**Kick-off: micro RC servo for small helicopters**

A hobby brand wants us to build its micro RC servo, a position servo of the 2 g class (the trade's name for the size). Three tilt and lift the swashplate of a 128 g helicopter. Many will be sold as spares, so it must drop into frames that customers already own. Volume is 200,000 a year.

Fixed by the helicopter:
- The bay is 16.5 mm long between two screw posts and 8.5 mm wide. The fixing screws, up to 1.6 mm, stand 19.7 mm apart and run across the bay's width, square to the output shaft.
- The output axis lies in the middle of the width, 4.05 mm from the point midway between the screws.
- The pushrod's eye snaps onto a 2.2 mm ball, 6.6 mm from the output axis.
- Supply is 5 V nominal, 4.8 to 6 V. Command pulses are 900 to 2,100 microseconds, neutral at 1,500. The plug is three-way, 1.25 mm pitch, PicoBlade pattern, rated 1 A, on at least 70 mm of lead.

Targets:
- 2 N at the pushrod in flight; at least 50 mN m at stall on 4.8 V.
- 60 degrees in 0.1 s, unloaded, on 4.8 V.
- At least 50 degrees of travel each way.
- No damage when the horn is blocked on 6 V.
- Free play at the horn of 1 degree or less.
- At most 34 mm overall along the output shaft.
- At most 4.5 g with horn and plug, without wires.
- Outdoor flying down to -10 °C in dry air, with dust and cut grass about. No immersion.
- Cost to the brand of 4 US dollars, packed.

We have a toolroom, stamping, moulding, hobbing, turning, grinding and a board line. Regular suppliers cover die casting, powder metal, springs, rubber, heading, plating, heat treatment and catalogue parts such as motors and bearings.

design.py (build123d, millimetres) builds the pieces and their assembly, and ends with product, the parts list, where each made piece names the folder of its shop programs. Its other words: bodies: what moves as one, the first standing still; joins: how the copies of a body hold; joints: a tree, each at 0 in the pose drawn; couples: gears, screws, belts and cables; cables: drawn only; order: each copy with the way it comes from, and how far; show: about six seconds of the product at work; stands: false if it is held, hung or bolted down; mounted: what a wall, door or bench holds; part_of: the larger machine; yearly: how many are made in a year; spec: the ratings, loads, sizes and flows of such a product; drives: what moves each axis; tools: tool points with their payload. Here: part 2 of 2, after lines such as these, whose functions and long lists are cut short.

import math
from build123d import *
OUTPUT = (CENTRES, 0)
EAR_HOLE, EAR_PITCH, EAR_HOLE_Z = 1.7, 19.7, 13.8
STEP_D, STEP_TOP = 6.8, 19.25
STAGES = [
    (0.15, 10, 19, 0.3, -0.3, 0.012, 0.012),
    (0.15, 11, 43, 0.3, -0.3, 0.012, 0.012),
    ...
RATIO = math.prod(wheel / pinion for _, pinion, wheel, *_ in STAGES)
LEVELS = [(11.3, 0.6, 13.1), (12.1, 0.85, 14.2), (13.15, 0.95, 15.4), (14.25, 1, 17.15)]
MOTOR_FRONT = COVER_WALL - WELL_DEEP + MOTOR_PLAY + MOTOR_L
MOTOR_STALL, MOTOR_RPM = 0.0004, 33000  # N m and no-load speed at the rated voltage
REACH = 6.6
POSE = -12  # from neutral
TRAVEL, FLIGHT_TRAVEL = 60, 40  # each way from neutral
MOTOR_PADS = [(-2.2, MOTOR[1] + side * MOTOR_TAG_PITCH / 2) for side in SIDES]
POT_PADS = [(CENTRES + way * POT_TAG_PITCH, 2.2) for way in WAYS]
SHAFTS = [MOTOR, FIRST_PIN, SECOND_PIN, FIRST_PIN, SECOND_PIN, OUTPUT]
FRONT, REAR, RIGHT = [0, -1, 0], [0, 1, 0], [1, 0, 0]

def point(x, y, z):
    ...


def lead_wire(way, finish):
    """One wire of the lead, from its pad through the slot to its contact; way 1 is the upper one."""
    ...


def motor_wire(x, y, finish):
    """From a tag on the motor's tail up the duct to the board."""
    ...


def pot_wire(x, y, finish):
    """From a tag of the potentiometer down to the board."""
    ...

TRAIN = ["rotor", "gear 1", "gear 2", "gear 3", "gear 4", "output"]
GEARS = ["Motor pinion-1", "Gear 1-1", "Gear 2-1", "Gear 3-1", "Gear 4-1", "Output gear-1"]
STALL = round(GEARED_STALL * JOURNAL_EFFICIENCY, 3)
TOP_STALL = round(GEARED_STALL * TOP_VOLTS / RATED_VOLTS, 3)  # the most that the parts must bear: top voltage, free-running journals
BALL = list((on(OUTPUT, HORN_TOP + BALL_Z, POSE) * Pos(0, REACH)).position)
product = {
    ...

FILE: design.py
    # Each pin is also shut in between two blind sockets, and the lower bush between its seat and the potentiometer.
    # Teeth, gear bores, the output bush and the pedestal are greased; no glue is used in the gear room.
    # The ball stud goes into its nut with thread locker.
    "joins": [
        ["First pin-1", "Middle case-1", "press"],
        ["Second pin-1", "Middle case-1", "press"],
        ["Lower bush-1", "Middle case-1", "press"],
        ["Top cover-1", "Output bush-1", "overmould"],
        ["Output gear-1", "Pot shaft-1", "press"],
        ["Horn-1", "Output gear-1", "press"],
        ["Stud nut-1", "Horn-1", "press"],
        ["Motor pinion-1", "Motor shaft-1", "press"],
        ["Motor can-1", "Middle case-1", "glue"],
        ["Pot body-1", "Middle case-1", "glue"],
    ],
    "joints": [
        {"name": "output", "type": "hinge", "on": "case", "moves": "output", "at": point(*OUTPUT, STEP_TOP), "axis": FRONT, "range": [-TRAVEL - POSE, TRAVEL - POSE]},
        *[{"name": body, "type": "hinge", "on": "case", "moves": body, "at": point(*shaft, z), "axis": FRONT}
          for body, shaft, z in zip(TRAIN, SHAFTS, [MOTOR_FRONT, *(level[0] for level in LEVELS)])],
    ],
    "couples": [{"follows": TRAIN[k], "drive": TRAIN[k + 1], "ratio": -STAGES[k][2] / STAGES[k][1], "between": GEARS[k:k + 2]} for k in reversed(range(len(STAGES)))],
    "drives": [{"joint": "output", "by": ["Motor can-1", "Motor shaft-1"], "rated": 0.02, "peak": STALL, "speed": int(6 * MOTOR_RPM / RATIO), "brake": False}],
    "tools": [{"on": "Ball stud-1", "at": BALL, "payload_kg": 0.2}],
    # +5V: 4.8 to 6 V from the helicopter's flight board, by the red and brown wires and the 1 A plug; 5 mA idle, 0.4 A stalled at 6 V.
    # +3V3: from regulator U3 (TLV76733), 4 mA, for controller U1 (PIC12F1501), the bridge's logic and the potentiometer.
    # Command: pulses of 900 to 2100 us by the yellow wire, through R1 to U1.
    # Motor: H-bridge U2 (DRV8837, 1.8 A) on +5V, by the two white wires up the duct.
    # Potentiometer: +3V3, wiper and ground by the three red inner wires; the wiper goes to U1's converter.
    # At the end of the line each servo is run to both stops, and U1 stores the reading midway as neutral.
    # There is no brake, fan, stop button or fuse; U2 and U3 limit their own current and temperature.
    # U1's firmware has to close the loop, open the bridge when the pulses cease and cut the duty to 40 per cent after half a second of stall
    "cables": [
        lead_wire(1, "#f5c518 plastic"), lead_wire(0, "#d8321e plastic"), lead_wire(-1, "#6b3a26 plastic"),
        *[motor_wire(*pad, "white plastic") for pad in MOTOR_PADS],
        *[pot_wire(*pad, "red plastic") for pad in POT_PADS],
    ],
    "order": [
        {"put": ["Middle case-1"]},
        {"put": ["Lower bush-1"], "from": REAR, "travel": 11},
        {"put": ["First pin-1", "Second pin-1"], "from": FRONT, "travel": 8},
        {"group": "motor", "steps": [{"put": ["Motor can-1", "Motor shaft-1"]}, {"put": ["Motor pinion-1"], "from": FRONT, "travel": 4}]},
        {"put": ["@motor"], "from": REAR, "travel": 12},
        *[{"put": [gear], "from": FRONT, "travel": 12} for gear in GEARS[1:]],
        {"group": "cover", "steps": [{"put": ["Output bush-1"]}, {"put": ["Top cover-1"], "from": REAR, "travel": 9}]},
        {"put": ["@cover"], "from": FRONT, "travel": 14},
        # The potentiometer is pushed onto the stem's flat until it seats on the deck, while a nest backs the spline
        {"put": ["Pot body-1", "Pot shaft-1"], "from": REAR, "travel": 11},
        # The five inner wires go through the board's holes and are soldered from its underside, with the lead
        {"put": ["Control board-1"], "from": REAR, "travel": 8},
        {"put": ["Bottom cover-1"], "from": REAR, "travel": 10},
        {"put": ["Case screw-1", "Case screw-2"], "from": REAR, "travel": 20},
        {"group": "horn", "steps": [{"put": ["Horn-1"]}, {"put": ["Stud nut-1"], "from": REAR, "travel": 4}, {"put": ["Ball stud-1"], "from": FRONT, "travel": 4}]},
        {"put": ["@horn"], "from": FRONT, "travel": 5},
        {"put": ["Horn screw-1"], "from": FRONT, "travel": 6},
        {"put": ["Plug housing-1", "Plug contact-1", "Plug contact-2", "Plug contact-3"], "from": [0, 0, 1], "travel": 5},
    ],
    "show": [{"move": {"output": angle - POSE}, "seconds": seconds}
             for angle, seconds in ((0, 0.5), (TRAVEL, 1), (-TRAVEL, 1.6), (FLIGHT_TRAVEL, 1.2), (-FLIGHT_TRAVEL, 1), (POSE, 0.7))],
    "spec": {
        "grams": 3.8,
        "volts": 5,
        "mates": [["Top cover-1", f"holes {EAR_PITCH}"]],
        "loads": [{"joint": "output", "newton_metres": TOP_STALL}, {"on": "Ball stud-1", "newtons": round(1000 * TOP_STALL / REACH, 1), "way": RIGHT, "at": BALL}],
    },
}
